We have a group of systems integrators who build picking and line-feeding systems. They'd rather buy in a robot than develop one. It's a low mobile robot that drives itself under a rack, lifts it, carries it and sets it down. The racks stand in tight rows, so the robot must be able to turn underneath while the rack keeps its heading. Think 200 a year. It has to cost us under €10,000 to build, or they'll go elsewhere.

Their racks are fixed: 1.2 x 1.0 m, up to 600 kg all in, 300 mm clear underneath. They have corner legs with 800 mm clear between them one way and 1,000 the other. The centre of gravity can be 700 mm above the rack's underside and 70 mm off the middle in any direction. The rack's feet need 20 mm of air within 5 seconds, and the rack must stay up if the power goes. A quarter turn of a full rack should take 4 seconds at most. Travel speed is at least 1.4 m/s on level, dry, dusty indoor floors, with sills up to 4 mm crossed on the move. It's a 48 V machine and should run 7 hours on a charge, under way 40% of the time and loaded for half of that, then charge itself. Keep it under 200 kg for their tail lifts. People walk in the same aisles, so it has to pass ISO 3691-4. Their technicians must be able to take any drive out on site with hand tools.

We're a sheet-metal and machining shop. There's money for two small moulds and no press tools, and we only have two welders, so go easy on their hours.

## Design

**What the rack asks**

I budget 150 kg for the robot, so 750 kg moves. Stops are limited to 0.1 g, and with a rack to 0.07, which takes 515 N at the floor. The legs' inner corners lie on a circle of 1.28 m, and the robot must turn inside it. Plate, ring and carriage add about 45 kg to the payload, so the lift raises 6.3 kN.

**Turning between the legs**

1. *Two driven wheels on the middle line, with four casters.* One steered wheel at an end would need only one traction motor, but the robot would turn about a fixed axle at the other end. With that axle 340 mm from the middle, the far corner sweeps 1.66 m and hits the legs. Wheels at the middle keep the sweep to 1.06 m over the bumpers.

2. *Each wheel has a 750 W servo and a 15:1 hub reducer.* Rated torque is 2.39 × 15 × 0.94 = 33.7 N m. Starting at 0.05 g with 2% rolling drag needs 19. At 200 rpm the 150 mm tyre gives 1.57 m/s.

**Keeping the driven wheels on the floor**

3. *Rockers instead of springs.* At a friction of 0.4 a loaded stop needs 1.29 kN on the driven wheels. Springs set to that would leave the empty robot, 1.47 kN, only 0.18 on its four casters, and springs set for a friction of 0.35 would leave nothing. So each side has a rocker with a driven wheel at one end and a caster at the other, and a cross beam carries the two front casters. The frame rests on three pivots, and the beam takes 160/500 of a centred weight. The driven wheels take 180/340 of the rest: 36%, loaded or empty.

4. *Pivots 160 behind and 340 ahead of the middle.* The frame tips about the rear pivots, 80 mm above the floor. In a stop while reversing, the front casters lift once the load is (750 × 160 − 0.1 × (600 × 945 + 150 × 50)) / 600 = 104 mm back. The brief asks for 70. In a forward stop with the load 70 ahead, each front caster carries 219 kg of its 250. Both sums keep to 0.1 g, as a margin.

5. *Arms and beam are laser-cut from 20 mm plate.* The arms are S355, the beam S690. The beam sits 11 mm behind its casters' line to pass the front safety scanner.

**A lift only 76 mm deep**

6. *Four screws, one motor.* Between lift base and carriage there are 76 mm. A scissor with 350 mm arms starts at 12.5° there and needs a push of 6.3 / 0.22 = 29 kN. Four Tr24 x 5 screws at the carriage's corners push straight up and take off-centre loads directly. A 20-tooth pinion, a 110-tooth central gear and four 60-tooth gears keep them in step, which is cheaper than four servos.

7. *Trapezoidal thread.* Ball screws would need a smaller motor, but they cost more and run back under load. At a lead angle of 4.2° this thread holds by itself. The 600 W servo, through 15:1 in all, lifts about 10 kN against the 6.3 needed. At 200 rpm and 5 mm a turn, 60 mm takes 3.6 s.

8. *Two 25 mm posts in ball bushes* take side loads and carry the end stops.

**Turning the rack**

9. *A toothed slewing ring on the carriage.* A full rack has about 125 kg m². The 200 W servo, a 50:1 worm and a second identical pinion give 98 N m and 60°/s, so a quarter turn takes about 2.9 s. A clutch slips at 200 N m when the rack is knocked. Nothing electric turns with the plate, so no slip ring is needed.

10. *Aluminium for top plate, carriage and lift base.* In steel the three would add about 62 kg and bring the robot to 212.

**People around it**

11. *Low safety scanners at both ends look out 100 mm above the floor.* From 1.57 m/s, with 0.25 s response and 0.1 g, the empty robot stops in 0.39 + 1.26 = 1.65 m, and the loaded one, eased to 0.07 g, in 2.2; the full-speed field is 2.8 m. Rubber safety edges back them up. The two scanners under the plate only navigate. Nobody is seen beside the robot while the rack turns, so side scanning must be added, its place and price still open. Its fields must leave out the rack's own legs, which sweep round the robot in a turn.

12. *A switching mat on the hood.* Lowered, the plate stands 4 mm above it, so a hand there must stop the lift. Over a bare deck the gap would be 52 mm, and 25 over the two navigation scanners. A hand needs 100 by ISO 13854, so the hood's top reaches out over the deck and both scanner heads, and the mat covers all of it. The deck screws go in through 12 mm holes in both.

**Power and cables**

13. A 51.2 V, 20 Ah pack feeds four servo drivers through a fuse, an isolator and two contactors. Charging plates are at the rear. Cables run in troughs over the rocker pivots and bridges beside the wheels. The carriage's four cables hang in loops, tied at both ends. There are no hoses.

**Making 200 a year**

- Frame: laser-cut S355 plates, 6 and 8 mm, with kerbs and posts of S235, joined by fillet welds. No castings, which would need patterns.
- Skin: two identical wall halves in 2 mm steel; deck and hood in 2 mm aluminium.
- Brackets, tray, end panels: laser-cut and bent, zinc-plated or powder-coated.
- Lift base, carriage, top plate, pivot seats: milled 6061.
- Screws, nuts, housings, posts: turned. Gears: hobbed C45, hardened.
- The two moulds go to the tyre, moulded onto its rim, and the gear guard. The bumper caps, 800 a year, are printed.
- Bought: motors, reducers, slewing ring, casters, bearings, battery, electronics except our own interface board, sensors, safety edges, mat.

**Assembly and service**

1. Weld and coat the frame; bolt on pivot seats, buffers, drivers, switchgear and low scanners.
2. Build rockers and beam, lower them in and pin them; slide in the wheel motors.
3. Build the lift on the bench. Turn each screw until its nut bears, then mesh the central gear last.
4. Bolt the lift to its four posts.
5. Fit troughs, bridges, scanners, tray and battery; lay the harness.
6. Fit walls, bumpers and end panels, then the cover, the spacer and the plate.

With plate and cover off, the lift comes out whole after four M10 screws and its plugs, and that frees both wheel motors. The nuts are greased through one hole in the plate.

**Check against the brief**

- Under the rack: met; 265 high of 300, 711 wide of 800.
- Turning between the legs: met, 1.06 m of 1.28.
- Feet clear of the floor: 325 − 300 = 25 mm in 3.6 s. That leaves 5 mm for the sag and tilt of plate and tyres under an off-centre rack, which is to be tested.
- Rack stays up without power: met. The thread locks, and even without its friction the lift motor's brake would hold: 6.3 kN × 5 mm / 2π / 15 = 0.33 N m of its 1.5.
- Quarter turn: 2.9 s calculated, to be tested.
- Speed: 1.57 m/s by calculation; whether the skid on dust allows the 1.4 asked is to be tested.
- Load 70 mm off: all wheels stay down by calculation. With the load fully forward a 0.1 g stop needs a tyre friction of about 0.41, and with it forward and to one side the lighter wheel needs about 0.58, so stops on dusty floors are to be tested. Loaded stops are therefore eased to 0.07 g: that needs about 0.37 and takes 0.39 + 1.8 = 2.2 m. The lift raises a rack only when both wheel drivers have confirmed this ramp.
- Sills of 4 mm: to be tested. A centred load needs a push of 1.14 kN, and 1.54 when it sits 70 mm forward; the motors give 1.33, but at a friction of 0.4 the tyres hold only 1.06, so the robot must arrive rolling. The beam is the weak spot: I estimate over 300 MPa for a 5 mm sill at full speed, too near the 345 at which S355 yields. For sills marked on its map the robot slows to 0.5 m/s, where it still has 94 J, against the 29 that raising all 750 kg by 4 mm takes. Unknown ones remain, and the scanner 3 mm ahead of the beam and the pivot seat behind it leave no room for a thicker one, so it is cut from S690, with twice the yield. Its welds are to be tested.
- 7 hours: 51.2 × 20 × 0.9 / 130 W = 7.1 h; the 130 W is an estimate, to be tested.
- 48 V: met; the pack's 51.2 V is the usual nominal voltage for 48 V machines, and motors and drivers are rated for 48.
- Charging itself: missed so far. The robot has its contacts at the rear, but there is no docking charger for them. One must be bought or designed: its supply, the reach of its contacts and the way the robot lines up with it have to be worked out, and docking then tested.
- Under 200 kg: 150 budgeted, to be weighed.
- ISO 3691-4: missed as drawn, for want of side scanning; to be tested with it. The mat is to be tested too, above all at the hood's overhanging corners, which give about 2 mm under the 25 N that trip it. The empty robot skids when its brakes fall in; on dust a loaded one can too, and farther, since a load fully forward leaves the driven wheels less than their 36%. The top speed must be set so that both skids, measured on dust, end inside the scanner field.
- Drives out with hand tools: to be tested; top plate and cover take 28 screws first.
- €10,000: not costed. The bought parts must be priced before release.
- Two welders: not shown. Each robot has 31 parts to weld on, 6,200 a year, and the hours for them must be worked out before the welded parts are settled.

**Before it shares an aisle**

Side scanning and the docking charger aren't in the model that follows. Both hold up its release, and so does the top speed, which the skid tests have to set.

design.py (build123d, millimetres) builds the pieces and their assembly, and ends with product, the parts list, where each made piece names the folder of its shop programs. Its other words: bodies: what moves as one, the first standing still; joins: how the copies of a body hold; joints: a tree, each at 0 in the pose drawn; stops: copies that meet at the end of a range; couples: gears, screws, belts and cables; rolls: how it runs on the floor; cables: drawn only; order: each copy with the way it comes from, and how far; show: about six seconds of the product at work; along: threaded on before the wire is fixed; carries: the load of its use; yearly: how many are made in a year; spec: the ratings, loads, sizes and flows of such a product; turn: leaves its place by turning; drives: what moves each axis; tools: tool points with their payload; unit: two parts of one bought reducer or screw. Part 1 of 4:

FILE: design.py
"""Lifting autonomous mobile robot for 600 kg: two driven wheels, a four-screw lift and a turntable."""

import math
import re
from collections import namedtuple
from functools import cache

from build123d import *


LOW = (Align.CENTER, Align.CENTER, Align.MIN)
HIGH = (Align.CENTER, Align.CENTER, Align.MAX)


def polar(radius, angle):
    return radius * math.cos(math.radians(angle)), radius * math.sin(math.radians(angle))


def circle_of(diameter, count, start=0):
    return [polar(diameter / 2, start + 360 * k / count) for k in range(count)]


def corners_of(x, y):
    return [(x, y), (-x, y), (-x, -y), (x, -y)]


def pair_of(pitch):
    return [(-pitch / 2, 0), (pitch / 2, 0)]


# Metric screws
PITCH = {3: 0.5, 4: 0.7, 5: 0.8, 6: 1, 8: 1.25, 10: 1.5, 12: 1.75}
CLEARANCE = {3: 3.4, 4: 4.5, 5: 5.5, 6: 6.6, 8: 9, 10: 11}
CAP_HEAD = {3: 5.5, 4: 7, 5: 8.5, 6: 10, 8: 13, 10: 16}
COUNTERBORE = {4: 8, 5: 10, 6: 11, 8: 14}
COUNTERSINK = {4: 9, 8: 18}
HEX_KEY = {3: 2.5, 4: 3, 5: 4, 6: 5, 8: 6, 10: 8}
COUNTERSUNK_KEY = {4: 2.5, 8: 5}
SINK = 7  # depth of the counterbores
LEAD_IN = 0.5  # chamfer of bores and spigots
EDGE_BREAK, OUTER_BREAK = 0.3, 0.4  # chamfers of the cut edges that a hand meets; the larger runs round deck and base plate
SHEET, BEND_R = 2, 2  # covers and brackets
THICK_SHEET, THICK_BEND_R = 3, 3

# Outline
LENGTH, WIDTH, CORNER_R = 850, 660, 85
GROUND_CLEARANCE, DECK_Z, HOOD_Z, TOP_Z = 25, 198, 243, 265
CORNER_X, CORNER_Y = LENGTH / 2 - CORNER_R, WIDTH / 2 - CORNER_R
INNER_L, INNER_W, INNER_R = LENGTH - 2 * SHEET, WIDTH - 2 * SHEET, CORNER_R - SHEET

# Wall, lights, deck and hood
WALL_H, WALL_SEAM, HOOD_SEAM = DECK_Z - GROUND_CLEARANCE, 1.5, 0.5
ARCH_W = 164
ARCH_RISE = 4  # the arch's centre stands above the axle, for the wheel's travel
WHEEL_HOUSING_R, WHEEL_HOUSING_W = 83, 41
TAB_L, TAB_X, TAB_PLAY = 30, 200, 0.2  # the wall stands on tabs of the base plate
LIGHT_Z, LIGHT_H, LIGHT_RUN = 139, 18, 20  # the slot runs on past each end of the corner
LENS_T, LENS_LAP = 3, 6
STRIP_T, STRIP_H = 5, 12
RIM_W, RIM_T = 22, 4
WALL_HOLE, DECK_HOLE = 5, 5  # wide, since the frame is welded
DECK_PLAY, DECK_SCREW_IN = 1, 15
DECK_SCREW_X, DECK_SCREW_Y = (-CORNER_X, -175, 0, 175, CORNER_X), (80, CORNER_Y)
RIM_HOLES = [(x, DECK_SCREW_IN - WIDTH / 2) for x in DECK_SCREW_X] + [(s * (LENGTH / 2 - DECK_SCREW_IN), -y) for s in (-1, 1) for y in DECK_SCREW_Y]
DECK_HOLES = RIM_HOLES + [(-x, -y) for x, y in RIM_HOLES]
HOOD_L, HOOD_W, HOOD_R, HOOD_LAND = 644, 524, 50, 12
HOOD_H = HOOD_Z - SHEET - DECK_Z
HOOD_GAP = 5  # round the gear guard
MAT_T, MAT_PLUG_AT, MAT_PLUG_D, MAT_PLUG_L = 3, (-120, 222), 10, 10  # the switching mat on the hood, 4 under the lowered plate
SCANNER_X, SCANNER_Y, SCANNER_Z, SCANNER_HOLE = 353, 270, 160, 64
SCANNER_D, SCANNER_H, SCANNER_HEAD_D = 60, 40, 45
FINGER_ROOM = 25  # ISO 13854
SCANNER_WINDOW = (44, 16)
SCANNER_HOLES, SCANNER_PLUG_D = circle_of(40, 3), 12
LOW_SCANNER_AT, LOW_SCANNER_BODY, LOW_SCANNER_HOLES = (382, -137), (80, 80, 50), [(0, -46), (0, 46)]  # safety scanners
LOW_SCANNER_HEAD_D, LOW_SCANNER_TOP, LOW_SCANNER_WINDOW, LOW_SCANNER_PLUG = 70, 86, (56, 22), (20, 30, 14)  # they look out 100 above the floor
LOW_SLOT_Y, LOW_SLOT_L, LOW_SLOT_H = -124, 224, 20

# End panels
PANEL_L, PANEL_H, PANEL_Z, PANEL_REACH, PANEL_RELIEF = 340, 66, 155, 194, 7
PANEL_RECESS = 18  # no fitting reaches past the bumper's rail, so the safety edge has its whole stroke
WINDOW_L, WINDOW_H = PANEL_L + 2 * BEND_R, PANEL_H + 2
PANEL_SCREW_Y, PANEL_SCREW_Z = 184, 16
CLINCH_HOLE, STANDOFF_HOLE, BUTTON_HOLE = 5.4, 4.2, 22.3
STOP_AT, ISOLATOR_AT, ANTENNA_AT = (-130, 0), (130, 0), (130, 0)
CAMERA_AT, RESET_AT, SERVICE_AT = (0, 0), (76, 0), (-76, 0)
CHARGE_AT, START_AT, RELEASE_AT = (0, 0), (-76, 0), (76, 0)
KEY_NOTCH = (3.2, 13)  # IEC 60947-5-1
CAMERA_BODY, CAMERA_WINDOW, CAMERA_PITCH = (104, 26, 26), (76, 16), 92
CHARGE_BODY, CHARGE_BOSS, CHARGE_PITCH = (104, 40, 12), (60, 20, 20), 84
ISOLATOR_D, ISOLATOR_H, ISOLATOR_HOLE, ISOLATOR_HOLES = 56, 34, 36, circle_of(47, 2, 45)
ANTENNA_HOLE = 12.5

# Bumpers
BUMPER_Z, BUMPER_H, BUMPER_DEPTH, BUMPER_NOSE_R = 41, 26, 24, 11
BUMPER_CHAMBER = 13
CAP_X, CAP_L, CAP_NOSE_L, CAP_WALL = 86, 22, 10, 1.5
BUMPER_END = CAP_X + CAP_NOSE_L + CAP_WALL
RAIL_END, RAIL_NECK, RAIL_BARB, RAIL_T = 115, 14, 0.7, 5
RAIL_SCREW_X, RAIL_SCREW_Y = (140, 260), (60, 205)
BUMPER_LEAD_X, BUMPER_LEAD_D, GROMMET_HOLE, GROMMET_D, GROMMET_LIP = 105, 4, 8, 11, 1.5

# Top plate
PLATE_T, PLATE_R, PLATE_EDGE = 15, 70, 1
PLATE_HOLES = circle_of(200, 10)
EYE_HOLES, EYE_ROOM = corners_of(310, 290), 16  # M12 for lifting eyes, whose ends find room in the hood's top
LONE_HOLE, LONE_HOLE_D = (-165, -103), 10  # turned over each grease nipple, it lets the nozzle in
PLATE_RECESS = 2

# Drive wheels; distances along the axle count from the rocker's outer face
WHEEL_D, WHEEL_W, TYRE_EDGE = 150, 45, 2
AXLE_Z, WHEEL_OUT = WHEEL_D / 2, 21
RIM_D, DRUM_D, RIM_SCREWS = 130, 102, circle_of(115, 6, 18)
RIM_GROOVES, RIM_GROOVE_W, RIM_GROOVE_D = (15, 30), 4, 127  # they key the tyre
RIM_DIMPLES, RIM_DIMPLE_D, RIM_DIMPLE_DEPTH = [48 + 60 * k for k in range(6)], 8, 3  # they carry its torque
DRUM_END, COVER_D, COVER_T = 68, 80, 9
COVER_SCREWS, COVER_HOLES, COVER_PLUG, COVER_PLUG_D = circle_of(62, 3, 90), circle_of(62, 3, 30), polar(24, 245), 10
DRUM_FLANGE_D, DRUM_FLANGE_T, DRUM_WALL = 128, 9, 6
CARRIER_D, CARRIER_T, CARRIER_SPIGOT, SPINDLE_END = 106, 10, 4, 46
CARRIER_SCREWS = [polar(47, a + b) for a in (0, 90, 180) for b in (-15, 15)]
HUB_BEARING, HUB_BEARING_AT, HUB_SEAL_T = (65, 85, 10), (18, 36), 5  # 6813
HUB_RATIO, SEAL_LIP = 15, 0.9

# Servo motors
Servo = namedtuple("Servo", "frame pilot pcd screw shaft shaft_l key stator brake encoder plugs")
WHEEL_SERVO = Servo(80, 70, 90, 6, 19, 35, 6, 82, 30, 18, ((12, -24), (-12, -24)))  # its plugs stand side by side, clear of the side rib
LIFT_SERVO = Servo(60, 50, 70, 5, 14, 30, 5, 100, 30, 18, ((0, -22), (0, -42)))
TURN_SERVO = Servo(60, 50, 70, 5, 14, 30, 5, 55, 0, 18, LIFT_SERVO.plugs)
SERVO_FLANGE_T, SERVO_PILOT_H, SERVO_PLUG_H = 10, 3, 14

# Frame
BASE_T, RIB_T = 8, 6
FLOOR_Z = GROUND_CLEARANCE + BASE_T
WHEEL_BAY_L, WHEEL_BAY_Y, MOTOR_BAY_L, MOTOR_BAY_Y, BAY_R, MOTOR_BAY_R = 168, 280, 96, 114, 6, 30
CASTER_HOLE = 134
RIB_Y, RIB_L, RIB_H, RIB_ARCH_H, RIB_R = 196, 584, 149, 105, 10
RIB_WINDOWS = [(-132, 58, 120, 70), (-254, 50, 46, 54)]  # middle, length and height
TIE_HOLE, RIB_TIES = 4, [(x, RIB_H - RIB_T) for x in range(80, 260, 25)]  # for cable ties
CROSS_RIB_X, CROSS_RIB_H, CROSS_RIB_HOLES, CROSS_RIB_HOLE = (-212, 271), 85, (-130, -45, 45, 130), 50
GUSSET_T, GUSSET_TOE, GUSSET_KNEE, GUSSET_KNEE_R = 8, 16, 28, 25  # the knee's radius runs out before the toe passes under the rocker
KERB_H, KERB_T, SIDE_KERB_L, END_KERB_L, SHORT_KERB_L = 20, 6, 170, 315, 30
SIDE_KERB_X, SHORT_KERB_Y = sum(RAIL_SCREW_X) / 2, -RAIL_SCREW_Y[1]
END_KERB_Y = RAIL_SCREW_Y[1] + (SHORT_KERB_L - END_KERB_L) / 2  # the low scanner stands between the end kerb and the short one
POST_D, POST_H, POST_PLACES = 24, 25, corners_of(178, 168)
POST_FOOT_D, POST_FOOT_H, POST_PILOT_D, POST_PILOT_H, POST_THREAD = 12, 6, 15, 3, 20
POST_SEAT_D = 16  # its play takes up the welding

# Suspension
PIVOT_X, PIVOT_Z = -160, 80
SWING = 2.5  # the buffers touch at 2 degrees; 6 kN on one brings the arm onto the gusset at 3.6, with the tyre still clear of its arch
ROCKER_Y, CASTER_X, CASTER_Y = 260, 340, 250
ARM_T, ARM_RING_R, ARM_RING_FLAT, ARM_R = 20, 56, 47, 12
ARM_UNDER, ARM_OVER, ARM_SOLE, ARM_CREST, ARM_TIP, ARM_REACH = 27.5, 30, 105, 139, 12, 37
ARM_WINDOW = (68, 4, 50, 28)  # middle from the pivot, length and height
BEAM_KNEE_Y, BEAM_KNEE_Z, BEAM_NECK_Y, BEAM_CREST_Y, BEAM_CREST_Z = 185, 70, 162, 172, 150
BEAM_T, BEAM_SET_BACK = ARM_T, 11  # the beam passes behind the low scanner; its pivot and casters stay in one line
BOSS_D, BOSS_L, BOSS_SHOULDER_D, WELD_PLAY = 35, 46, 42, 0.2
PIN_D, PIN_PLAY, PIN_FLAT_L, PIN_FLAT_DEPTH = 20, 0.03, 8, 1
BUSH_D, BUSH_L, BUSH_FLANGE, BUSH_WALL, BUSH_GRIP = 23, 16.5, 30, 1.5, 0.05
SEAT_L, SEAT_W, SEAT_FOOT, SEAT_LUG, SEAT_GAP = 84, 76, 16, 40, 49.4
SEAT_AXIS = PIVOT_Z - FLOOR_Z
SEAT_H, SEAT_SCREWS, SEAT_SET_Y = SEAT_AXIS + SEAT_LUG / 2, corners_of(31, 30), 31
SEAT_DOWELS, SEAT_DOWEL_D, SEAT_DOWEL_L = pair_of(62), 6, 16
BUFFERS, BUFFER_D, BUFFER_H, BUFFER_PLATE_T = pair_of(160), 40, 16, 2
PAD_L, PAD_T, PAD_R, CASTER_SCREWS = 90, 10, 8, corners_of(31, 31)
CASTER_H, CASTER_PLATE_L, CASTER_PLATE_T, CASTER_RACE_D, CASTER_RACE_H, CASTER_CROWN_D, CASTER_CROWN_H = 105, 84, 5, 56, 8, 66, 10
CASTER_WHEEL_D, CASTER_WHEEL_W, CASTER_TRAIL, CASTER_LEG_T, CASTER_AXLE_D = 80, 18, 18, 11, 12
PAD_TOP = CASTER_H + PAD_T

# Gears and keys (DIN 6885, 5 x 5)
MODULE, BACKLASH, GEAR_W, GEAR_Z = 2, 0.1, 16, 38
PINION_TEETH, SCREW_TEETH, CENTRAL_TEETH, RING_TEETH = 20, 60, 110, 120
GEAR_BORE, KEY_W, KEY_IN_SHAFT, KEY_IN_HUB = 14, 5, 3, 2.3
PINION_HUB_D, PINION_HUB_H, PINION_KEY_L, PINION_KEY_Z, PINION_SET_Z = 30, 12, 25, 15, 22
SCREW_HUB_D, SCREW_HUB_H, SCREW_KEY_L = 22, 4, 12
SCREW_GEAR_HOLES, SCREW_GEAR_HOLE = circle_of(68, 6, 30), 24
CENTRAL_HOLES, CENTRAL_HOLE, CENTRAL_BORE = circle_of(134, 6), 50, 41
SCREW_RADIUS, SCREW_ANGLES = MODULE * (CENTRAL_TEETH + SCREW_TEETH) / 2, (36, 144, 216, 324)
SCREW_PLACES = [polar(SCREW_RADIUS, a) for a in SCREW_ANGLES]
LIFT_PINION_X = MODULE * (CENTRAL_TEETH + PINION_TEETH) / 2
TURN_PINION_X = -MODULE * (RING_TEETH + PINION_TEETH) / 2

# Worm reducers
WORM_BOX_L, WORM_BOX_H, WORM_OFFSET, WORM_FLANGE_X, WORM_SKEW = 76, 62, 30, 55, 8
WORM_PILOT_D, WORM_PILOT_H, WORM_SHAFT_L, WORM_PCD = 48, 3, 40, 66
WORM_HOLES, WORM_SCREWS = circle_of(WORM_PCD, 4, 45), circle_of(WORM_PCD, 4, 45 - WORM_SKEW)
WORM_WHEEL_D, WORM_HUB_D, WORM_D, WORM_COUPLING_D = 44, 25, 15, 22
LIFT_RATIO, TURN_RATIO = 5, 50
CLUTCH_STUB_D, CLUTCH_STUB_L, CLUTCH_SPRING_D, CLUTCH_SPRING_T, CLUTCH_NUT_AF, CLUTCH_NUT_T = 20, 11, 40, 4, 30, 6
MAGNET_AF, MAGNET_H, MAGNET_STUD_L, MAGNET_GAP = 10, 5, 8, 1  # the table's encoder reads the pinion's shaft, past the clutch
ENCODER_D, ENCODER_H, ENCODER_BELL_D, ENCODER_WALL, ENCODER_PLUG_D, ENCODER_PLUG_Z, ENCODER_HOLES = 36, 36, 47, 2, 9, 27, WORM_HOLES[::2]

# Lift
STROKE, OVERRUN = 60, 1
SLAB_T, SLAB_R = 20, 10  # lift base and carriage
LIFT_BASE_Z = FLOOR_Z + POST_H
LIFT_TOP_Z = LIFT_BASE_Z + SLAB_T
LIFT_BASE_L, LIFT_BASE_W, LIFT_NOTCH_L, LIFT_NOTCH_Y = 392, 372, 104, 112
LIFT_WINDOWS = [(-112, 0, 120, 100), (52, 0, 50, 120)]  # middle, length and width
SCREW_BEARING, CENTRAL_BEARING = (17, 40, 17.5), (20, 47, 14)  # 3203 and 6204, both sealed
JOURNAL_GRIP, BEARING_GRIP = 0.006, 0.012  # only the ring that turns is tight: k5 on the screws, N7 in the central gear
HOUSING_D, HOUSING_FLANGE_D, HOUSING_FLANGE_T, HOUSING_LIP_T, HOUSING_SCREWS = 48, 74, 8, 4, circle_of(61, 4, 45)
HOUSING_SINK, SHOULDER_BORE = 3.5, 34  # the outer ring is clamped between the lift base and the housing's lip
HOUSING_H, BEARING_Z = SCREW_BEARING[2] + HOUSING_LIP_T, LIFT_TOP_Z - HOUSING_SINK
LOCK_NUT_D, LOCK_NUT_T, LOCK_NUT_SLOT, LOCK_PITCH, LOCK_RELIEF_D, LOCK_RELIEF_W = 28, 7, (4, 2), 1, 15.4, 2  # M17 x 1
COLLAR_Z = BEARING_Z + SCREW_BEARING[2]
COLLAR_D, COLLAR_T, RELIEF_D, THREAD_START, THREAD_END, CENTRE_HOLE = 24, 5, 18, 15, 143, 5
THREAD_D, LEAD, THREAD_ROOT, NUT_BORE, NUT_ROOT, THREAD_TIP, THREAD_ANGLE = 24, 5, 18.5, 19, 24.5, 1.8, 30  # Tr24 x 5
JOURNAL_L, LOCK_END, GEAR_SEAT_END, SHAFT_END = SCREW_BEARING[2] - LEAD_IN, COLLAR_Z - LIFT_BASE_Z - LEAD_IN, COLLAR_Z - GEAR_Z, 3
Circlip = namedtuple("Circlip", "groove slot t lug back")
SCREW_CIRCLIP, AXLE_CIRCLIP = Circlip(13.4, 1.1, 1, 3.5, 2.1), Circlip(19, 1.3, 1.2, 4, 2.6)  # DIN 471
NUT_D, NUT_L, NUT_FLANGE_D, NUT_FLANGE_T, NUT_PILOT_L, NUT_PCD = 38, 40, 66, 10, 18, 54
NUT_SCREWS = circle_of(NUT_PCD, 4, 45)
NUT_SINK = 3  # both mouths are countersunk past the thread's root, so that it ends in no feather edge
GREASE_X, GREASE_WAY, GREASE_PLUG_THREAD, GREASE_HOLE = 24.5, 3.3, 6, 12
GREASE_PLACES = [polar(SCREW_RADIUS + GREASE_X, a) for a in SCREW_ANGLES]
NIPPLE_AF, NIPPLE_H, NIPPLE_L, NIPPLE_BORE = 7, 3, 5.5, 2.5  # DIN 3405 A, M6
AXLE_COLLAR_D, SPIGOT_D, SPIGOT_L, END_THREAD = 26, 16, 19, 18
WASHER_D, WASHER_T = 23, 4  # DIN 6340, M8
CARRIAGE_Z, CARRIAGE_L, CARRIAGE_W, CARRIAGE_R, CARRIAGE_HOLE, EAR_W = 154, 356, 272, 36, 110, 74
CARRIAGE_TOP = CARRIAGE_Z + SLAB_T
GUIDE_D, GUIDE_SINK, GUIDE_PLACES = 25, 17, [(78, -152), (-78, 152)]
BALL_BUSH_D, BALL_BUSH_L, BALL_BUSH_FLANGE, BALL_BUSH_FLANGE_T, BALL_BUSH_SCREWS = 40, 59, 62, 8, circle_of(51, 4, 45)
BALL_BUSH_SINK, BALL_BUSH_SEAT = 5.1, 12
BALL_BUSH_TOP = CARRIAGE_TOP - BALL_BUSH_SEAT + BALL_BUSH_FLANGE_T
GUIDE_L = BALL_BUSH_TOP + STROKE + OVERRUN - LIFT_TOP_Z
STOP_D, STOP_CAP_T = 40, 8
SLEEVE_D, SLEEVE_BORE, SLEEVE_CUP_D, SLEEVE_CUP_L = 48, 25.5, 41, 45  # the carriage lands on it, and the ball bush dips into it
SLEEVE_L = CARRIAGE_Z - OVERRUN - LIFT_TOP_Z
SHIELD_W, SHIELD_L, SHIELD_DROP, SHIELD_TAB_W, SHIELD_TAB_L, SHIELD_SCREWS = 99, 82, 44, 60, 22, [(-20, -12), (20, -12)]
ANCHOR_AT, ANCHOR_W, ANCHOR_LEG, ANCHOR_DROP, ANCHOR_TIE_PITCH, ANCHOR_SCREWS = (-68, -126), 64, 26, 27.5, 16, [(-24, 16), (24, 16)]
FIXED_ANCHOR_AT = (-128, -168)  # on the lift base, before the side rib's window
SWITCH_D, SWITCH_L, SWITCH_GAP, SWITCH_NUT_T, SWITCH_Y, SWITCH_Z = 12, 45, 2, 6, 162, (104, 157)
FLAG_X, FLAG_Y, FLAG_W, FLAG_FOOT, FLAG_DROP = 102, 108, 66, 26, 54
FLAG_SCREWS = [(-17, 8), (-17, 20)]
BRACKET_X, BRACKET_W, BRACKET_H, BRACKET_FOOT = 116, 42, 92, 32
BRACKET_SCREWS = [(22, -13), (22, 13)]

# Turntable
RING_BORE, RING_RACE_D, RING_D, RING_H, RING_STEP, RING_TEETH_W, RING_BALL = 116, 170, 226, 32, 4, 20, 10
RING_SCREWS, RING_DOWELS, DOWEL_D, DOWEL_L, DOWEL_VENT = circle_of(140, 8, 22.5), circle_of(140, 2, 90), 8, 24, 7.6
DOWEL_SEAT_D, DOWEL_SEAT_DEPTH, DOWEL_SLOT_L = DOWEL_D + 0.02, 13, 10  # the dowels are tight in the ring; a hole and a slot in the carriage take them
RING_THREAD, INDEX_AT, INDEX_D = 18, polar(100, -54), 20
SPACER_Z = CARRIAGE_TOP + RING_H
SPACER_H = TOP_Z - PLATE_T + PLATE_RECESS - SPACER_Z
SPACER_D, SPACER_BORE, SPACER_LIP_BORE, SPACER_LIP_T, SPACER_SPIGOT_H = 224, 182, 162, 4, 3
GUARD_R, GUARD_NOSE_R, GUARD_WALL, GUARD_H, GUARD_HOLE, GUARD_DRAFT = 129, 32, 2.5, 72, 230, 1.5
GUARD_LUGS, GUARD_LUG_D, GUARD_LUG_T = [polar(139, a) for a in (0, 125, -125)], 14, 3

# Electrics
BATTERY, BATTERY_X, BATTERY_FEET, BATTERY_FOOT_D = (120, 300, 158), -279, (-110, 110), 14
STRAP_X, STRAP_W, STRAP_PLAY, STRAP_REACH, STRAP_SCREWS = -266, 60, 0.5, 182, corners_of(18, 170)
FOAM, FOAM_SQUEEZE, FOAM_PITCH = (50, 30, 6), 2, 260
STRAP_H = BATTERY[2] + FOAM[2] - FOAM_SQUEEZE
FUSES_AT, FUSE_BODY, FUSE_HOLES = [(-362, 0), (-400, 0)], (26, 90, 26), [(0, -53), (0, 53)]
CONTACTORS_AT, CONTACTOR_D, CONTACTOR_H, CONTACTOR_HOLES = [(108, -280), (152, -280)], 40, 58, [(0, -28), (0, 28)]
PRECHARGE_AT, PRECHARGE_BODY, PRECHARGE_HOLES = (186, -280), (22, 44, 36), [(0, -28), (0, 28)]
BUS_AT, BUS_BODY, BUS_HOLES = (236, -280), (48, 68, 30), [(-30, 0), (30, 0)]
RESISTORS_AT, RESISTOR_BODY, RESISTOR_HOLES = [(234, -110), (234, 110)], (27, 66, 26), [(-19, -17), (19, 17)]
CONVERTER_AT, CONVERTER_BODY, CONVERTER_HOLES = (135, 280), (70, 64, 34), corners_of(40, 24)
SOUNDER_AT, SOUNDER_D, SOUNDER_H, SOUNDER_HOLES = (222, 280), 56, 36, corners_of(27, 27)
SOUND_HOLES, SOUND_HOLE = [(0, 0), *circle_of(34, 6)], 8
DRIVER_X, DRIVER_Z, DRIVER_BODY, DRIVER_FOOT, DRIVER_HOLES, THERMAL_PAD_T = (104, 198), 101, (66, 110, 30), (88, 118), [(-38, 0), (38, 0)], 0.5
TROUGH_X, TROUGH_Z, TROUGH_L, TROUGH_W, TROUGH_BACK, TROUGH_LIP, TROUGH_HOLES = -160, 146, 164, 44, 36, 16, [(-65, 27), (65, 27)]
TIE_SLOT, TIE_SLOTS = (6, 3), [(x, y) for x in (-60, 0, 60) for y in (12, 32)]
BRIDGE_X, BRIDGE_L, BRIDGE_W, BRIDGE_HOLES, BRIDGE_SLOTS = 44, 30, 82, [(-8, 24), (8, 24)], [(0, 36), (0, 64)]
BRIDGE_Z = TROUGH_Z + SHEET - THICK_SHEET
SHELF_X, SHELF_W, SHELF_T, SHELF_DROP, SHELF_END_D, SHELF_HOLES = 271, 42, 4, 40, 64, [(-11, -28), (11, -28)]
TRAY_X, TRAY_L, TRAY_W, TRAY_LIP, TRAY_POST_L, TRAY_POSTS = 284, 162, 340, 14, 90, [(x, y) for x in (-66, 25) for y in (-160, 160)]
TRAY_NOTCH = (6, 72)  # the front lip ends short of the low scanner
TRAY_CORNER = (50, 14)  # both front corners are cut away for the beam's necks
TRAY_Z = FLOOR_Z + TRAY_POST_L + SHEET
CONTROLLER_AT, CONTROLLER_BODY, CONTROLLER_HOLES = (0, -92), (144, 98, 42), corners_of(56, 54)
SAFETY_AT, SAFETY_BODY, SAFETY_HOLES = (-28, 112), (96, 60, 40), [(0, -35), (0, 35)]
RADIO_AT, RADIO_BODY, RADIO_HOLES = (56, 112), (44, 60, 20), [(0, -35), (0, 35)]
BOARD_AT, BOARD_L, BOARD_W, BOARD_T, BOARD_HOLES, BOARD_HOLE, STANDOFF_L = (0, 20), 140, 88, 1.6, corners_of(60, 39), 3.2, 8
TIE_BAR, TIE_BAR_PITCH, TIE_POST_AF, TIE_POST_L, TIE_POST_STUD = (152, 12, 3), 14, 7, 45, 8  # the board's cables are tied to a bar on each side of it
FOOT_T, EAR, PLUG_H = 3, 6, 10  # mounting feet and plugs of the bought units

# Plugs of the bought units: x, y and diameter
DRIVER_PLUGS = {"motor": (-24, 17, 14), "encoder": (-8, 10, 11), "control": (8, 10, 11), "speed": (-8, 23, 10), "resistor": (8, 23, 10), "supply": (24, 17, 14)}
CONTACTOR_PLUGS = {"in": (10, -4, 12), "out": (-10, -4, 12), "tap": (7, 11, 7), "coil": (-7, 11, 7)}
PRECHARGE_PLUGS = {"out": (0, -14, 9), "in": (0, 0, 9), "coil": (0, 14, 9)}
BUS_PLUGS = {name: (-15 + 15 * (k % 3), -24 + 16 * (k // 3), 13) for k, name in enumerate(("plus", "precharge", "minus", "right", "release", "turn", "tap", "lift", "converter", "left"))}
CONVERTER_PLUGS = {"in": (-15, -10, 12), "out": (15, -10, 12)}
FUSE_PLUGS = {"in": (0, -35, 13), "out": (0, 35, 13)}
BATTERY_PLUGS = {"plus": (-46, 80, 16), "minus": (-35, 125, 16)}
CHARGE_PLUGS = {"plus": (-46, 70, 14), "minus": (-32, 90, 14), "data": (-43, 125, 11)}
CONTROLLER_PLUGS = {name: (-58 + 24 * (k % 2), -32 + 32 * (k // 2), 12) for k, name in enumerate(("rear scanner", "camera", "service", "radio", "board", "front scanner"))}
SAFETY_PLUGS = {name: (-37.5 + 15 * (k % 6), -18 + 18 * (k // 6), 10) for k, name in enumerate((
    "first coil", "second coil", "precharge", "board", "reset", "front stop",
    "release", "right speed", "front edge", "front low scanner", "left speed", "mat",
    "rear stop", "rear edge", "rear low scanner", "lift speed"))}
RADIO_PLUGS = {"data": (-8, -14, 11), "aerial": (8, 14, 8)}
BOARD_PLUGS = {name: (-55 + 22 * (k % 6), -30 + 18 * (k // 6)) for k, name in enumerate((
    None, "controller", "right", "turn", "zero", None,
    "lift switches", "start", "battery", "sounder", "rear right light", "front right light",
    "left", "safety", "lift", "rear left light", "supply", "front left light")) if name}
TWIN_LEAD_PITCH = 8  # the leads of both lift switches end in one plug

# Fittings of the end panels
BUTTON_D, BUTTON_HEAD, BUTTON_THREAD_L, BUTTON_DEPTH, PANEL_NUT_AF, PANEL_NUT_T = 22, 25, 16, 30, 25, 3
STOP_COLLAR_D, STOP_COLLAR_H, STOP_LEGEND_D, STOP_HEAD_D, STOP_HEAD_H, STOP_RISE, STOP_STEM_D = 30, 6, 56, 36, 10, 20, 18
STOP_BARREL_L, STOP_NUT_T, STOP_CONTACTS = 13, 6, (20, 38, 34)
KNOB_D, KNOB_T, KNOB_GRIP, KNOB_SPINDLE_D, KNOB_SPINDLE_L, ISOLATOR_PLUG_Z = 34, 6, (10, 34, 16), 8, 14, -27
ISOLATOR_PLUGS = {name: (*polar(1, angle), 0) for name, angle in (("in", 270), ("out", 0), ("tap", 225))}
KEY_BEZEL_H, KEY_LOCK_D, KEY_LOCK_H, KEY_SLOT, KEY_LUG, KEY_CONTACTS = 9, 19, 10.5, (2, 8, 10), (3, 12.7, 1.6), (30, 40, 32)
ANTENNA_D, ANTENNA_H, ANTENNA_STUD_L, SOCKET_CAP_D, SOCKET_CAP_H = 46, 15, 14, 27, 10
CHARGE_PLATE, CHARGE_PLATE_X, CHARGE_STUD_D, INSERT_L = (36, 26, 3), 22, 8, 8


# Sketches that several pieces share


def shifted(points, by):
    return [(x + by[0], y + by[1]) for x, y in points]


def folded(t, radius, *corners):
    """The section of a strip that is bent square at the corners of its middle line."""
    points = [Vector(corner) for corner in corners]
    ways = [(b - a).normalized() * t / 2 for a, b in zip(points, points[1:])]
    mitres = [Vector(-way.Y, way.X) for way in (ways[0], *[a + b for a, b in zip(ways, ways[1:])], ways[-1])]
    with BuildSketch() as section:
        Polygon(*[p - m for p, m in zip(points, mitres)], *[p + m for p, m in zip(points, mitres)][::-1], align=None)
        for corner, before, after in zip(points[1:], ways, ways[1:]):
            for side, r in ((-1, radius + t), (1, radius)):
                fillet(section.vertices().sort_by_distance(corner + (after - before) * side)[0], r)
    return section.sketch


def teardrop(grow=0):
    """The outline round the slewing ring and its pinion."""
    big, small = GUARD_R + grow, GUARD_NOSE_R + grow
    angle = 180 - math.degrees(math.acos((big - small) / -TURN_PINION_X))
    (ax, ay), (bx, by) = polar(big, angle), polar(small, angle)
    with BuildSketch() as outline:
        with BuildLine():
            ThreePointArc((ax, -ay), (big, 0), (ax, ay))
            Line((ax, ay), (bx + TURN_PINION_X, by))
            ThreePointArc((bx + TURN_PINION_X, by), (TURN_PINION_X - small, 0), (bx + TURN_PINION_X, -by))
            Line((bx + TURN_PINION_X, -by), (ax, -ay))
        make_face()
    return outline.sketch


def tip_diameter(teeth):
    return MODULE * (teeth + 2)


def toothed(teeth):
    """Involute teeth of 20 degrees, one of them on +x."""
    pitch_r = MODULE * teeth / 2
    base_r, tip_r, root_r = pitch_r * math.cos(math.radians(20)), pitch_r + MODULE, pitch_r - 1.25 * MODULE
    involute = lambda r: math.tan(math.acos(base_r / r)) - math.acos(base_r / r)
    half = lambda r: math.degrees((math.pi * MODULE / 2 - BACKLASH) / 2 / pitch_r + involute(pitch_r) - involute(max(r, base_r)))
    foot_r, step = max(base_r, root_r), 360 / teeth
    edges = []
    for k in range(teeth):
        point = lambda r, side, turn=k * step: polar(r, turn + side * half(r))
        for side in (-1, 1):
            edges.append(Edge.make_three_point_arc(point(foot_r, side), point(pitch_r, side), point(tip_r, side)))
            if foot_r > root_r:
                edges.append(Edge.make_line(point(root_r, side), point(foot_r, side)))
        edges.append(Edge.make_line(point(tip_r, -1), point(tip_r, 1)))
        edges.append(Edge.make_line(point(root_r, 1), point(root_r, -1, (k + 1) * step)))
    return Face(Wire(edges))


def thread_groove(floor_d, mouth_d, start, turns):
    """Turns of the trapezoidal groove, whose middle crosses +x at the height start."""
    flare = abs(mouth_d - floor_d) / 2 * math.tan(math.radians(THREAD_ANGLE / 2))
    with BuildPart() as groove:
        with BuildSketch(Plane.XZ):
            Polygon((floor_d / 2, -THREAD_TIP / 2), (mouth_d / 2, -THREAD_TIP / 2 - flare), (mouth_d / 2, THREAD_TIP / 2 + flare), (floor_d / 2, THREAD_TIP / 2), align=None)
        sweep(path=Edge.make_helix(LEAD, LEAD, floor_d / 2), is_frenet=True)
    return [Pos(0, 0, start + k * LEAD) * groove.part for k in range(turns)]


def rims(part, z, index=-1):
    """A circular edge at the height z: the largest, or with index 0 the smallest about the axis."""
    found = [e for e in part.edges().filter_by(GeomType.CIRCLE) if abs(e.arc_center.Z - z) < 1e-6 and math.hypot(e.arc_center.X, e.arc_center.Y) < 1e-6]
    return sorted(found, key=lambda e: e.radius)[index]


# Frame

SEAT_PLACES = [Pos(PIVOT_X, -ROCKER_Y), Pos(PIVOT_X, ROCKER_Y) * Rot(0, 0, 180), Pos(CASTER_X, 0) * Rot(0, 0, 90)]
ARM_PLACES = [*SEAT_PLACES[:2], Pos(-BEAM_SET_BACK, 0) * SEAT_PLACES[2]]
BASE_DOWELS, SEAT_THREADS, BUFFER_PLACES = [[tuple((place * Pos(*p)).position)[:2] for place in places for p in points]
                                            for places, points in ((SEAT_PLACES, SEAT_DOWELS), (SEAT_PLACES, SEAT_SCREWS), (ARM_PLACES, BUFFERS))]
FLOOR_UNITS = [*[(at, FUSE_HOLES) for at in FUSES_AT], (BUS_AT, BUS_HOLES), (CONVERTER_AT, CONVERTER_HOLES), (SOUNDER_AT, SOUNDER_HOLES), *[(at, CONTACTOR_HOLES) for at in CONTACTORS_AT],
               (PRECHARGE_AT, PRECHARGE_HOLES), *[(at, RESISTOR_HOLES) for at in RESISTORS_AT], *[([s * v for v in LOW_SCANNER_AT], LOW_SCANNER_HOLES) for s in (1, -1)]]
BASE_THREADS = {
    4: [p for at, holes in FLOOR_UNITS for p in shifted(holes, at)],
    5: shifted(STRAP_SCREWS, (STRAP_X, 0)),
    6: shifted(TRAY_POSTS, (TRAY_X, 0)),
    8: SEAT_THREADS + BUFFER_PLACES,
}
RIB_THREADS = [p for x in DRIVER_X for p in shifted(DRIVER_HOLES, (x, DRIVER_Z - FLOOR_Z))] + shifted(TROUGH_HOLES, (TROUGH_X, TROUGH_Z - FLOOR_Z)) + shifted(BRIDGE_HOLES, (BRIDGE_X, BRIDGE_Z - FLOOR_Z))
RIB_SHELF_HOLES = [p for s in (-1, 1) for p in shifted(SHELF_HOLES, (s * SHELF_X, SCANNER_Z - FLOOR_Z))]
SIDE_KERB_HOLES = [x - SIDE_KERB_X for x in RAIL_SCREW_X]
END_SCREW_Y = [s * y for s in (-1, 1) for y in RAIL_SCREW_Y]
END_KERB_HOLES = [y - END_KERB_Y for y in END_SCREW_Y if y != SHORT_KERB_Y]


def make_base_plate():
    with BuildPart() as plate:
        with BuildSketch() as outline:
            RectangleRounded(INNER_L, INNER_W, CORNER_R)
            with Locations((0, INNER_W / 2), (0, -INNER_W / 2)):
                Rectangle(WHEEL_BAY_L, INNER_W - 2 * WHEEL_BAY_Y, mode=Mode.SUBTRACT)
                Rectangle(MOTOR_BAY_L, INNER_W - 2 * MOTOR_BAY_Y, mode=Mode.SUBTRACT)
            fillet([v for v in outline.vertices() if abs(v.X) < WHEEL_BAY_L and abs(v.Y) > RIB_Y], BAY_R)
            fillet([v for v in outline.vertices() if abs(v.Y) < RIB_Y], MOTOR_BAY_R)
            Rectangle(LENGTH, 2 * TAB_L)
            with Locations(*pair_of(2 * TAB_X)):
                Rectangle(TAB_L, WIDTH)
            with Locations(*corners_of(CASTER_X, CASTER_Y)):
                Circle(CASTER_HOLE / 2, mode=Mode.SUBTRACT)
            with Locations(*POST_PLACES):
                Circle((POST_FOOT_D + WELD_PLAY) / 2, mode=Mode.SUBTRACT)
            with Locations(*[(BATTERY_X, y) for y in BATTERY_FEET]):
                Circle(BATTERY_FOOT_D / 2, mode=Mode.SUBTRACT)
            with Locations(*shifted(SOUND_HOLES, SOUNDER_AT)):
                Circle(SOUND_HOLE / 2, mode=Mode.SUBTRACT)
        extrude(amount=BASE_T)
        with Locations(*BASE_DOWELS):
            Hole(SEAT_DOWEL_D / 2)
        for d, places in BASE_THREADS.items():
            with Locations(*places):
                Hole(d / 2)
    return plate.part


def make_side_rib():
    with BuildPart() as rib:
        with BuildSketch() as outline:
            Rectangle(RIB_L, RIB_H, align=(Align.CENTER, Align.MIN))
            fillet(outline.vertices().group_by(Axis.Y)[-1], RIB_R)
            RectangleRounded(MOTOR_BAY_L, 2 * RIB_ARCH_H, RIB_R, mode=Mode.SUBTRACT)  # bridges the drive motor
            for x, y, length, height in RIB_WINDOWS:
                with Locations((x, y)):
                    RectangleRounded(length, height, RIB_R, mode=Mode.SUBTRACT)
        extrude(amount=RIB_T)
        for d, places in ((TIE_HOLE, RIB_TIES), (4, RIB_THREADS), (CLEARANCE[5], RIB_SHELF_HOLES)):
            with Locations(*places):
                Hole(d / 2)
    return rib.part


def make_cross_rib():
    with BuildPart() as rib:
        with BuildSketch():
            Rectangle(2 * RIB_Y, CROSS_RIB_H, align=(Align.CENTER, Align.MIN))
            with Locations(*[(x, CROSS_RIB_H / 2) for x in CROSS_RIB_HOLES]):
                Circle(CROSS_RIB_HOLE / 2, mode=Mode.SUBTRACT)
        extrude(amount=RIB_T)
    return rib.part


def make_gusset():
    reach = INNER_W / 2 - KERB_T - RIB_Y - RIB_T
    with BuildPart() as gusset:
        with BuildSketch() as outline:
            Polygon((0, 0), (reach, 0), (reach, GUSSET_TOE), (GUSSET_KNEE, GUSSET_TOE), (RIB_R, CROSS_RIB_H), (0, CROSS_RIB_H), align=None)
            fillet(outline.vertices().filter_by_position(Axis.X, RIB_R + 1, reach - 1), GUSSET_KNEE_R)
            fillet(outline.vertices().filter_by_position(Axis.X, 1, RIB_R + 1), BAY_R)
        extrude(amount=GUSSET_T)
    return gusset.part


def kerb(length, holes):
    with BuildPart() as bar:
        Box(length, KERB_H, KERB_T, align=LOW)
        with Locations(*[(x, BUMPER_Z - FLOOR_Z - KERB_H / 2) for x in holes]):
            Hole(4 / 2)
    return bar.part


def make_side_kerb():
    return kerb(SIDE_KERB_L, SIDE_KERB_HOLES)


def make_end_kerb():
    return kerb(END_KERB_L, END_KERB_HOLES)


def make_short_kerb():
    return kerb(SHORT_KERB_L, [0])


def make_lift_post():
    with BuildPart() as post:
        Cylinder(POST_D / 2, POST_H, align=LOW)
        Cylinder(POST_FOOT_D / 2, POST_FOOT_H, align=HIGH)
        Cylinder(POST_PILOT_D / 2, POST_H + POST_PILOT_H, align=LOW)
        chamfer([rims(post, -POST_FOOT_H), rims(post, POST_H + POST_PILOT_H)], LEAD_IN)
        with Locations((0, 0, POST_H + POST_PILOT_H)):
            Hole(10 / 2, POST_THREAD)
            Hole((10 - PITCH[10]) / 2, POST_THREAD + 3 * PITCH[10])
    return post.part


# Suspension


def make_pivot_seat():
    with BuildPart() as seat:
        Box(SEAT_L, SEAT_W, SEAT_FOOT, align=LOW)
        with BuildSketch(Plane.XY.offset(SEAT_FOOT)):
            Rectangle(SEAT_LUG, SEAT_W)
            Rectangle(SEAT_LUG, SEAT_GAP, mode=Mode.SUBTRACT)
        extrude(amount=SEAT_H - SEAT_FOOT)
        with Locations(Plane.XZ.offset(SEAT_W / 2) * Pos(0, SEAT_AXIS)):
            CounterSinkHole(PIN_D / 2, PIN_D / 2 + LEAD_IN, counter_sink_angle=90)
        with Locations(*[(x, y, SEAT_FOOT) for x, y in SEAT_SCREWS]):
            Hole(CLEARANCE[8] / 2)
        with Locations(*SEAT_DOWELS):
            Hole(SEAT_DOWEL_D / 2)
        with Locations((0, -SEAT_SET_Y, SEAT_H)):
            Hole(6 / 2, SEAT_H - SEAT_AXIS)
    return seat.part


def make_pivot_pin():
    with BuildPart() as pin:
        Cylinder((PIN_D - PIN_PLAY) / 2, SEAT_W)
        chamfer(pin.edges().filter_by(GeomType.CIRCLE), 2 * LEAD_IN)
        with Locations((0, PIN_D - PIN_FLAT_DEPTH, SEAT_SET_Y)):
            Box(PIN_D, PIN_D, PIN_FLAT_L, mode=Mode.SUBTRACT)  # for the set screw
    return pin.part


def shouldered_boss(shoulder):
    """Its shoulder holds it square to the arm for welding."""
    with BuildPart() as boss:
        Cylinder(BOSS_D / 2, BOSS_L)
        with Locations((0, 0, BOSS_L / 2)):
            Cylinder(BOSS_SHOULDER_D / 2, BOSS_L / 2 - shoulder, align=HIGH)
        Hole(BUSH_D / 2)
        chamfer([rims(boss, s * BOSS_L / 2, k) for s in (-1, 1) for k in (0, -1)], 2 * LEAD_IN)
    return boss.part


def make_pivot_boss():
    return shouldered_boss(ARM_T / 2)


def make_beam_boss():
    return shouldered_boss(BEAM_T / 2 - BEAM_SET_BACK)


def make_rocker_arm():
    """Drawn about the wheel's axle."""
    sole, pad = PIVOT_Z - ARM_UNDER, PAD_L / 2 + PAD_R
    corners = [(0, AXLE_Z + ARM_RING_R), (-ARM_RING_R, AXLE_Z + ARM_RING_R), (PIVOT_X + BOSS_D, PIVOT_Z + ARM_OVER), (PIVOT_X - BOSS_D, PIVOT_Z + ARM_OVER),
               (pad - CASTER_X, ARM_CREST), (-CASTER_X - ARM_REACH, PAD_TOP + ARM_TIP), (-CASTER_X - ARM_REACH, PAD_TOP), (pad - CASTER_X, PAD_TOP), (PIVOT_X - ARM_SOLE, sole), (0, sole)]
    with BuildPart() as arm:
        with BuildSketch() as outline:
            Polygon(*shifted(corners, (0, -AXLE_Z)), align=None)
            Circle(ARM_RING_R)
            with Locations((0, -ARM_RING_FLAT)):
                Rectangle(2 * ARM_RING_R, ARM_RING_R, align=(Align.CENTER, Align.MAX), mode=Mode.SUBTRACT)
            fillet(outline.vertices().filter_by_position(Axis.X, -CASTER_X, -ARM_RING_R / 2), ARM_R)
            with Locations((PIVOT_X, PIVOT_Z - AXLE_Z)):
                Circle((BOSS_D + WELD_PLAY) / 2, mode=Mode.SUBTRACT)
                with Locations((-ARM_WINDOW[0], ARM_WINDOW[1])):
                    SlotOverall(*ARM_WINDOW[2:], mode=Mode.SUBTRACT)
        extrude(amount=ARM_T)
        with Locations((0, 0, ARM_T)):
            CounterSinkHole(WHEEL_SERVO.pilot / 2, WHEEL_SERVO.pilot / 2 + LEAD_IN, counter_sink_angle=90)  # centres reducer and motor
        with Locations(*CARRIER_SCREWS):
            Hole(CLEARANCE[6] / 2)
        with PolarLocations(WHEEL_SERVO.pcd / 2, 4, 45):
            Hole(WHEEL_SERVO.screw / 2)
    return arm.part


def make_caster_beam():
    """Drawn about its pivot; it has no windows, since a sill pushes the casters back and bends it across its thickness."""
    sole, pad = PIVOT_Z - ARM_UNDER, CASTER_Y - PAD_L / 2 - PAD_R
    half = [(ARM_SOLE, sole), (BEAM_KNEE_Y, BEAM_KNEE_Z), (pad, PAD_TOP), (CASTER_Y + ARM_REACH, PAD_TOP), (CASTER_Y + ARM_REACH, PAD_TOP + ARM_TIP),
            (BEAM_CREST_Y, BEAM_CREST_Z), (BEAM_NECK_Y, PIVOT_Z + ARM_OVER)]
    with BuildPart() as beam:
        with BuildSketch() as outline:
            Polygon(*shifted(half + [(-x, z) for x, z in reversed(half)], (0, -PIVOT_Z)), align=None)
            fillet(outline.vertices().filter_by_position(Axis.X, -CASTER_Y, CASTER_Y), ARM_R)
            Circle((BOSS_D + WELD_PLAY) / 2, mode=Mode.SUBTRACT)
        extrude(amount=BEAM_T)
    return beam.part


def make_caster_pad():
    with BuildPart() as pad:
        with BuildSketch():
            RectangleRounded(PAD_L, PAD_L, PAD_R)
        extrude(amount=PAD_T)
        with Locations(*CASTER_SCREWS):
            Hole(8 / 2)
    return pad.part


# Drive wheel


def dimples():
    """Drilled into the rim, and filled by the tyre."""
    with BuildPart() as holes:
        with Locations(*[Plane((*polar(RIM_D / 2 - RIM_DIMPLE_DEPTH, a), WHEEL_W / 2), z_dir=(*polar(1, a), 0)) for a in RIM_DIMPLES]):
            Cylinder(RIM_DIMPLE_D / 2, 2 * RIM_DIMPLE_DEPTH, align=LOW)
            Cone(0, RIM_DIMPLE_D / 2, 0.3 * RIM_DIMPLE_D, align=HIGH)
    return holes.part


def make_wheel_rim():
    with BuildPart() as rim:
        Cylinder(RIM_D / 2, WHEEL_W, align=LOW)
        Hole(DRUM_D / 2)
        chamfer([rims(rim, 0, 0), rims(rim, WHEEL_W, 0)], LEAD_IN)
        with BuildSketch(Plane.XZ):
            with Locations(*[(RIM_D / 2, z) for z in RIM_GROOVES]):
                Rectangle(RIM_D - RIM_GROOVE_D, RIM_GROOVE_W)
        revolve(axis=Axis.Z, mode=Mode.SUBTRACT)
        add(dimples(), mode=Mode.SUBTRACT)
        with Locations(*[(x, y, WHEEL_W) for x, y in RIM_SCREWS]):
            CounterBoreHole(CLEARANCE[5] / 2, COUNTERBORE[5] / 2, SINK)
    return rim.part


def make_tyre():
    with BuildPart() as tyre:
        with BuildSketch(Plane.XZ) as section:
            with Locations((RIM_D / 2, 0)):
                Rectangle((WHEEL_D - RIM_D) / 2, WHEEL_W, align=Align.MIN)
            fillet(section.vertices().group_by(Axis.X)[-1], TYRE_EDGE)
            with Locations(*[(RIM_D / 2, z) for z in RIM_GROOVES]):
                Rectangle(RIM_D - RIM_GROOVE_D, RIM_GROOVE_W)
        revolve(axis=Axis.Z)
        add(dimples())
    return tyre.part


# Lift

LIFT_BASE_THREADS = {
    4: [(x, s * (LIFT_NOTCH_Y + y)) for s in (-1, 1) for x, y in SHIELD_SCREWS] + shifted(ANCHOR_SCREWS, FIXED_ANCHOR_AT),
    5: shifted(BRACKET_SCREWS, (BRACKET_X, SWITCH_Y)),
    6: [p for at in SCREW_PLACES for p in shifted(HOUSING_SCREWS, at)],
}

CARRIAGE_THREADS = {
    4: GUARD_LUGS + shifted(FLAG_SCREWS, (FLAG_X, FLAG_Y)) + shifted(ANCHOR_SCREWS, ANCHOR_AT),
    5: [p for at in GUIDE_PLACES for p in shifted(BALL_BUSH_SCREWS, at)],
    6: GREASE_PLACES,
    8: RING_SCREWS,
}
CARRIAGE_COUNTERBORES = [p for at, a in zip(SCREW_PLACES, SCREW_ANGLES) for p in shifted(circle_of(NUT_PCD, 4, 45 + a), at)] + shifted(WORM_SCREWS, (TURN_PINION_X, 0))
NUT_BELOW = NUT_L - NUT_PILOT_L
NUT_PHASE = (COLLAR_Z + THREAD_START + LEAD / 2 - CARRIAGE_Z + NUT_BELOW) % LEAD


def make_lift_base():
    with BuildPart() as base:
        with BuildSketch() as outline:
            Rectangle(LIFT_BASE_L, LIFT_BASE_W)
            with Locations((0, LIFT_BASE_W / 2), (0, -LIFT_BASE_W / 2)):
                Rectangle(LIFT_NOTCH_L, LIFT_BASE_W - 2 * LIFT_NOTCH_Y, mode=Mode.SUBTRACT)  # room for the drive motors
            fillet(outline.vertices(), SLAB_R)
            for x, y, length, width in LIFT_WINDOWS:
                with Locations((x, y)):
                    RectangleRounded(length, width, SLAB_R, mode=Mode.SUBTRACT)
        extrude(amount=SLAB_T)
        for d, depth, places in ((HOUSING_D, HOUSING_SINK, SCREW_PLACES), (GUIDE_D, GUIDE_SINK, GUIDE_PLACES), (SPIGOT_D, SLAB_T, [(0, 0)]), (WORM_PILOT_D, SLAB_T, [(LIFT_PINION_X, 0)])):
            with Locations(*[(x, y, SLAB_T) for x, y in places]):
                Hole(d / 2, depth)
            chamfer(base.edges(Select.LAST).group_by(Axis.Z)[-1], LEAD_IN)
        for d, places in ((SHOULDER_BORE, SCREW_PLACES), (CLEARANCE[8], GUIDE_PLACES)):
            with Locations(*places):
                Hole(d / 2)
        with Locations(*[Location((x, y, 0), (180, 0, 0)) for x, y in POST_PLACES]):
            CounterBoreHole(CLEARANCE[10] / 2, POST_SEAT_D / 2, POST_PILOT_H + LEAD_IN)
        with Locations(*[Location((x + LIFT_PINION_X, y, 0), (180, 0, 0)) for x, y in WORM_SCREWS]):
            CounterBoreHole(CLEARANCE[6] / 2, COUNTERBORE[6] / 2, SINK)
        for d, places in LIFT_BASE_THREADS.items():
            with Locations(*places):
                Hole(d / 2)
    return base.part


def make_bearing_housing():
    """A cap over the bearing, drawn from the bearing's underside."""
    with BuildPart() as housing:
        with Locations((0, 0, HOUSING_H)):
            Cylinder(HOUSING_D / 2 - 0.02, HOUSING_H - LEAD_IN, align=HIGH)
        with Locations((0, 0, HOUSING_SINK)):
            Cylinder(HOUSING_FLANGE_D / 2, HOUSING_FLANGE_T, align=LOW)
        Hole(SHOULDER_BORE / 2)
        Hole(SCREW_BEARING[1] / 2, SCREW_BEARING[2])
        chamfer([rims(housing, z, k) for z in (LEAD_IN, HOUSING_H) for k in (0, -1)] + [rims(housing, HOUSING_SINK + HOUSING_FLANGE_T)], LEAD_IN)
        with Locations(*HOUSING_SCREWS):
            Hole(CLEARANCE[6] / 2)
    return housing.part


def make_lift_screw():
    """Drawn from the underside of its collar."""
    with BuildPart() as screw:
        Cylinder(COLLAR_D / 2, COLLAR_T, align=LOW)
        Cylinder(RELIEF_D / 2, THREAD_START, align=LOW)
        with Locations((0, 0, THREAD_START)):
            Cylinder(THREAD_D / 2, THREAD_END - THREAD_START, align=LOW)
        Cylinder((SCREW_BEARING[0] + JOURNAL_GRIP) / 2, JOURNAL_L, align=HIGH)
        Cylinder(SCREW_BEARING[0] / 2, LOCK_END, align=HIGH)  # thread of the lock nut
        Cylinder(GEAR_BORE / 2 - 0.01, GEAR_SEAT_END + SHAFT_END, align=HIGH)
        chamfer([rims(screw, -LOCK_END), rims(screw, -GEAR_SEAT_END - SHAFT_END)], LEAD_IN)
        chamfer(rims(screw, THREAD_END), (THREAD_D - RELIEF_D) / 2)
        with Locations((0, 0, THREAD_END)):
            Cone(0, CENTRE_HOLE / 2, CENTRE_HOLE / 2 / math.tan(math.radians(30)), align=HIGH, mode=Mode.SUBTRACT)
        with BuildSketch(Plane.XZ):
            with Locations((SCREW_CIRCLIP.groove / 2, -GEAR_SEAT_END)):
                Rectangle(GEAR_BORE, SCREW_CIRCLIP.slot, align=(Align.MIN, Align.MAX))
            with Locations((LOCK_RELIEF_D / 2, -JOURNAL_L)):
                Rectangle(GEAR_BORE, LOCK_RELIEF_W, align=(Align.MIN, Align.MAX))
        revolve(axis=Axis.Z, mode=Mode.SUBTRACT)
        with BuildSketch(Plane.YZ.offset(GEAR_BORE / 2 - KEY_IN_SHAFT)):
            with Locations((0, GEAR_W / 2 - GEAR_SEAT_END)):
                SlotOverall(SCREW_KEY_L, KEY_W, rotation=90)
        extrude(amount=KEY_W, mode=Mode.SUBTRACT)
        for turn in thread_groove(THREAD_ROOT, THREAD_D + 0.5, THREAD_START - LEAD, (THREAD_END - THREAD_START) // LEAD + 2):
            add(turn, mode=Mode.SUBTRACT)
    return screw.part


def make_lift_nut():
    with BuildPart() as nut:
        Cylinder(NUT_D / 2 - 0.02, NUT_L, align=LOW)
        with Locations((0, 0, NUT_BELOW)):
            Cylinder(NUT_FLANGE_D / 2, NUT_FLANGE_T, align=HIGH)
        Hole(NUT_BORE / 2)
        chamfer([rims(nut, 0), rims(nut, NUT_L)], LEAD_IN)
        chamfer([rims(nut, 0, 0), rims(nut, NUT_L, 0)], NUT_SINK)
        with Locations(*NUT_SCREWS):
            Hole(6 / 2)
        with Locations((GREASE_X, 0, NUT_BELOW)):  # the grease comes down from the carriage and goes in to the thread
            Hole(GREASE_WAY / 2, NUT_FLANGE_T / 2 + GREASE_WAY / 2 + LEAD_IN)
        with Locations(Plane.YZ.offset(NUT_FLANGE_D / 2) * Pos(0, NUT_BELOW - NUT_FLANGE_T / 2)):
            Hole(GREASE_WAY / 2, NUT_FLANGE_D / 2)
            Hole(4 / 2, GREASE_PLUG_THREAD)
        for turn in thread_groove(NUT_ROOT, NUT_BORE - 0.5, NUT_PHASE - 2 * LEAD, NUT_L // LEAD + 2):
            add(turn, mode=Mode.SUBTRACT)
    return nut.part


def keyed_gear(teeth, hub_d, hub_h):
    with BuildPart() as gear:
        extrude(toothed(teeth), amount=GEAR_W, dir=(0, 0, 1))
        Cylinder(hub_d / 2, GEAR_W + hub_h, align=LOW)
        with Locations((0, 0, GEAR_W + hub_h)):
            CounterSinkHole(GEAR_BORE / 2, GEAR_BORE / 2 + LEAD_IN, counter_sink_angle=90)
        Box(GEAR_BORE / 2 + KEY_IN_HUB, KEY_W, GEAR_W + hub_h, align=(Align.MIN, Align.CENTER, Align.MIN), mode=Mode.SUBTRACT)
    return gear.part


def make_screw_gear():
    with BuildPart() as gear:
        add(keyed_gear(SCREW_TEETH, SCREW_HUB_D, SCREW_HUB_H))
        with Locations(*SCREW_GEAR_HOLES):
            Hole(SCREW_GEAR_HOLE / 2)
    return gear.part


def make_pinion():
    with BuildPart() as gear:
        add(keyed_gear(PINION_TEETH, PINION_HUB_D, PINION_HUB_H))
        with Locations(Plane.YZ * Pos(0, PINION_SET_Z)):
            Cylinder(5 / 2, PINION_HUB_D, align=LOW, mode=Mode.SUBTRACT)  # set screw on the key
    return gear.part


def make_central_gear():
    with BuildPart() as gear:
        extrude(toothed(CENTRAL_TEETH), amount=GEAR_W, dir=(0, 0, 1))
        Hole(CENTRAL_BORE / 2)
        Hole((CENTRAL_BEARING[1] - BEARING_GRIP) / 2, CENTRAL_BEARING[2])
        chamfer(rims(gear, 0, 0), LEAD_IN)
        with Locations(*CENTRAL_HOLES):
            Hole(CENTRAL_HOLE / 2)
    return gear.part


def make_gear_axle():
    """Drawn from the underside of the lift base."""
    seat_end = LIFT_BASE_Z - GEAR_Z
    with BuildPart() as axle:
        Cylinder(SPIGOT_D / 2 - 0.01, SPIGOT_L, align=LOW)
        Cylinder(AXLE_COLLAR_D / 2, seat_end - CENTRAL_BEARING[2], align=HIGH)
        Cylinder(CENTRAL_BEARING[0] / 2, seat_end + SHAFT_END + LEAD_IN, align=HIGH)
        chamfer([rims(axle, SPIGOT_L), rims(axle, -seat_end - SHAFT_END - LEAD_IN)], LEAD_IN)
        with BuildSketch(Plane.XZ):
            with Locations((AXLE_CIRCLIP.groove / 2, -seat_end)):
                Rectangle(AXLE_COLLAR_D, AXLE_CIRCLIP.slot, align=(Align.MIN, Align.MAX))
        revolve(axis=Axis.Z, mode=Mode.SUBTRACT)
        with Locations((0, 0, SPIGOT_L)):
            Hole(8 / 2, END_THREAD)
            Hole(6.8 / 2, END_THREAD + 3 * PITCH[8])
    return axle.part


def make_guide_post():
    """Drawn from the top of the lift base, in which it stands at its full diameter."""
    with BuildPart() as post:
        with Locations((0, 0, GUIDE_L)):
            Cylinder(GUIDE_D / 2 - 0.005, GUIDE_L + GUIDE_SINK, align=HIGH)  # h6
        chamfer(post.edges().filter_by(GeomType.CIRCLE), LEAD_IN)
        with Locations((0, 0, GUIDE_L), (0, 0, -GUIDE_SINK)):
            Hole(8 / 2, END_THREAD)
            Hole(6.8 / 2, END_THREAD + 3 * PITCH[8])
    return post.part


def make_stop_sleeve():
    with BuildPart() as sleeve:
        Cylinder(SLEEVE_D / 2, SLEEVE_L, align=LOW)
        with Locations((0, 0, SLEEVE_L)):
            CounterBoreHole(SLEEVE_BORE / 2, SLEEVE_CUP_D / 2, SLEEVE_CUP_L)
        chamfer([rims(sleeve, SLEEVE_L), rims(sleeve, SLEEVE_L, 0)], LEAD_IN)
    return sleeve.part
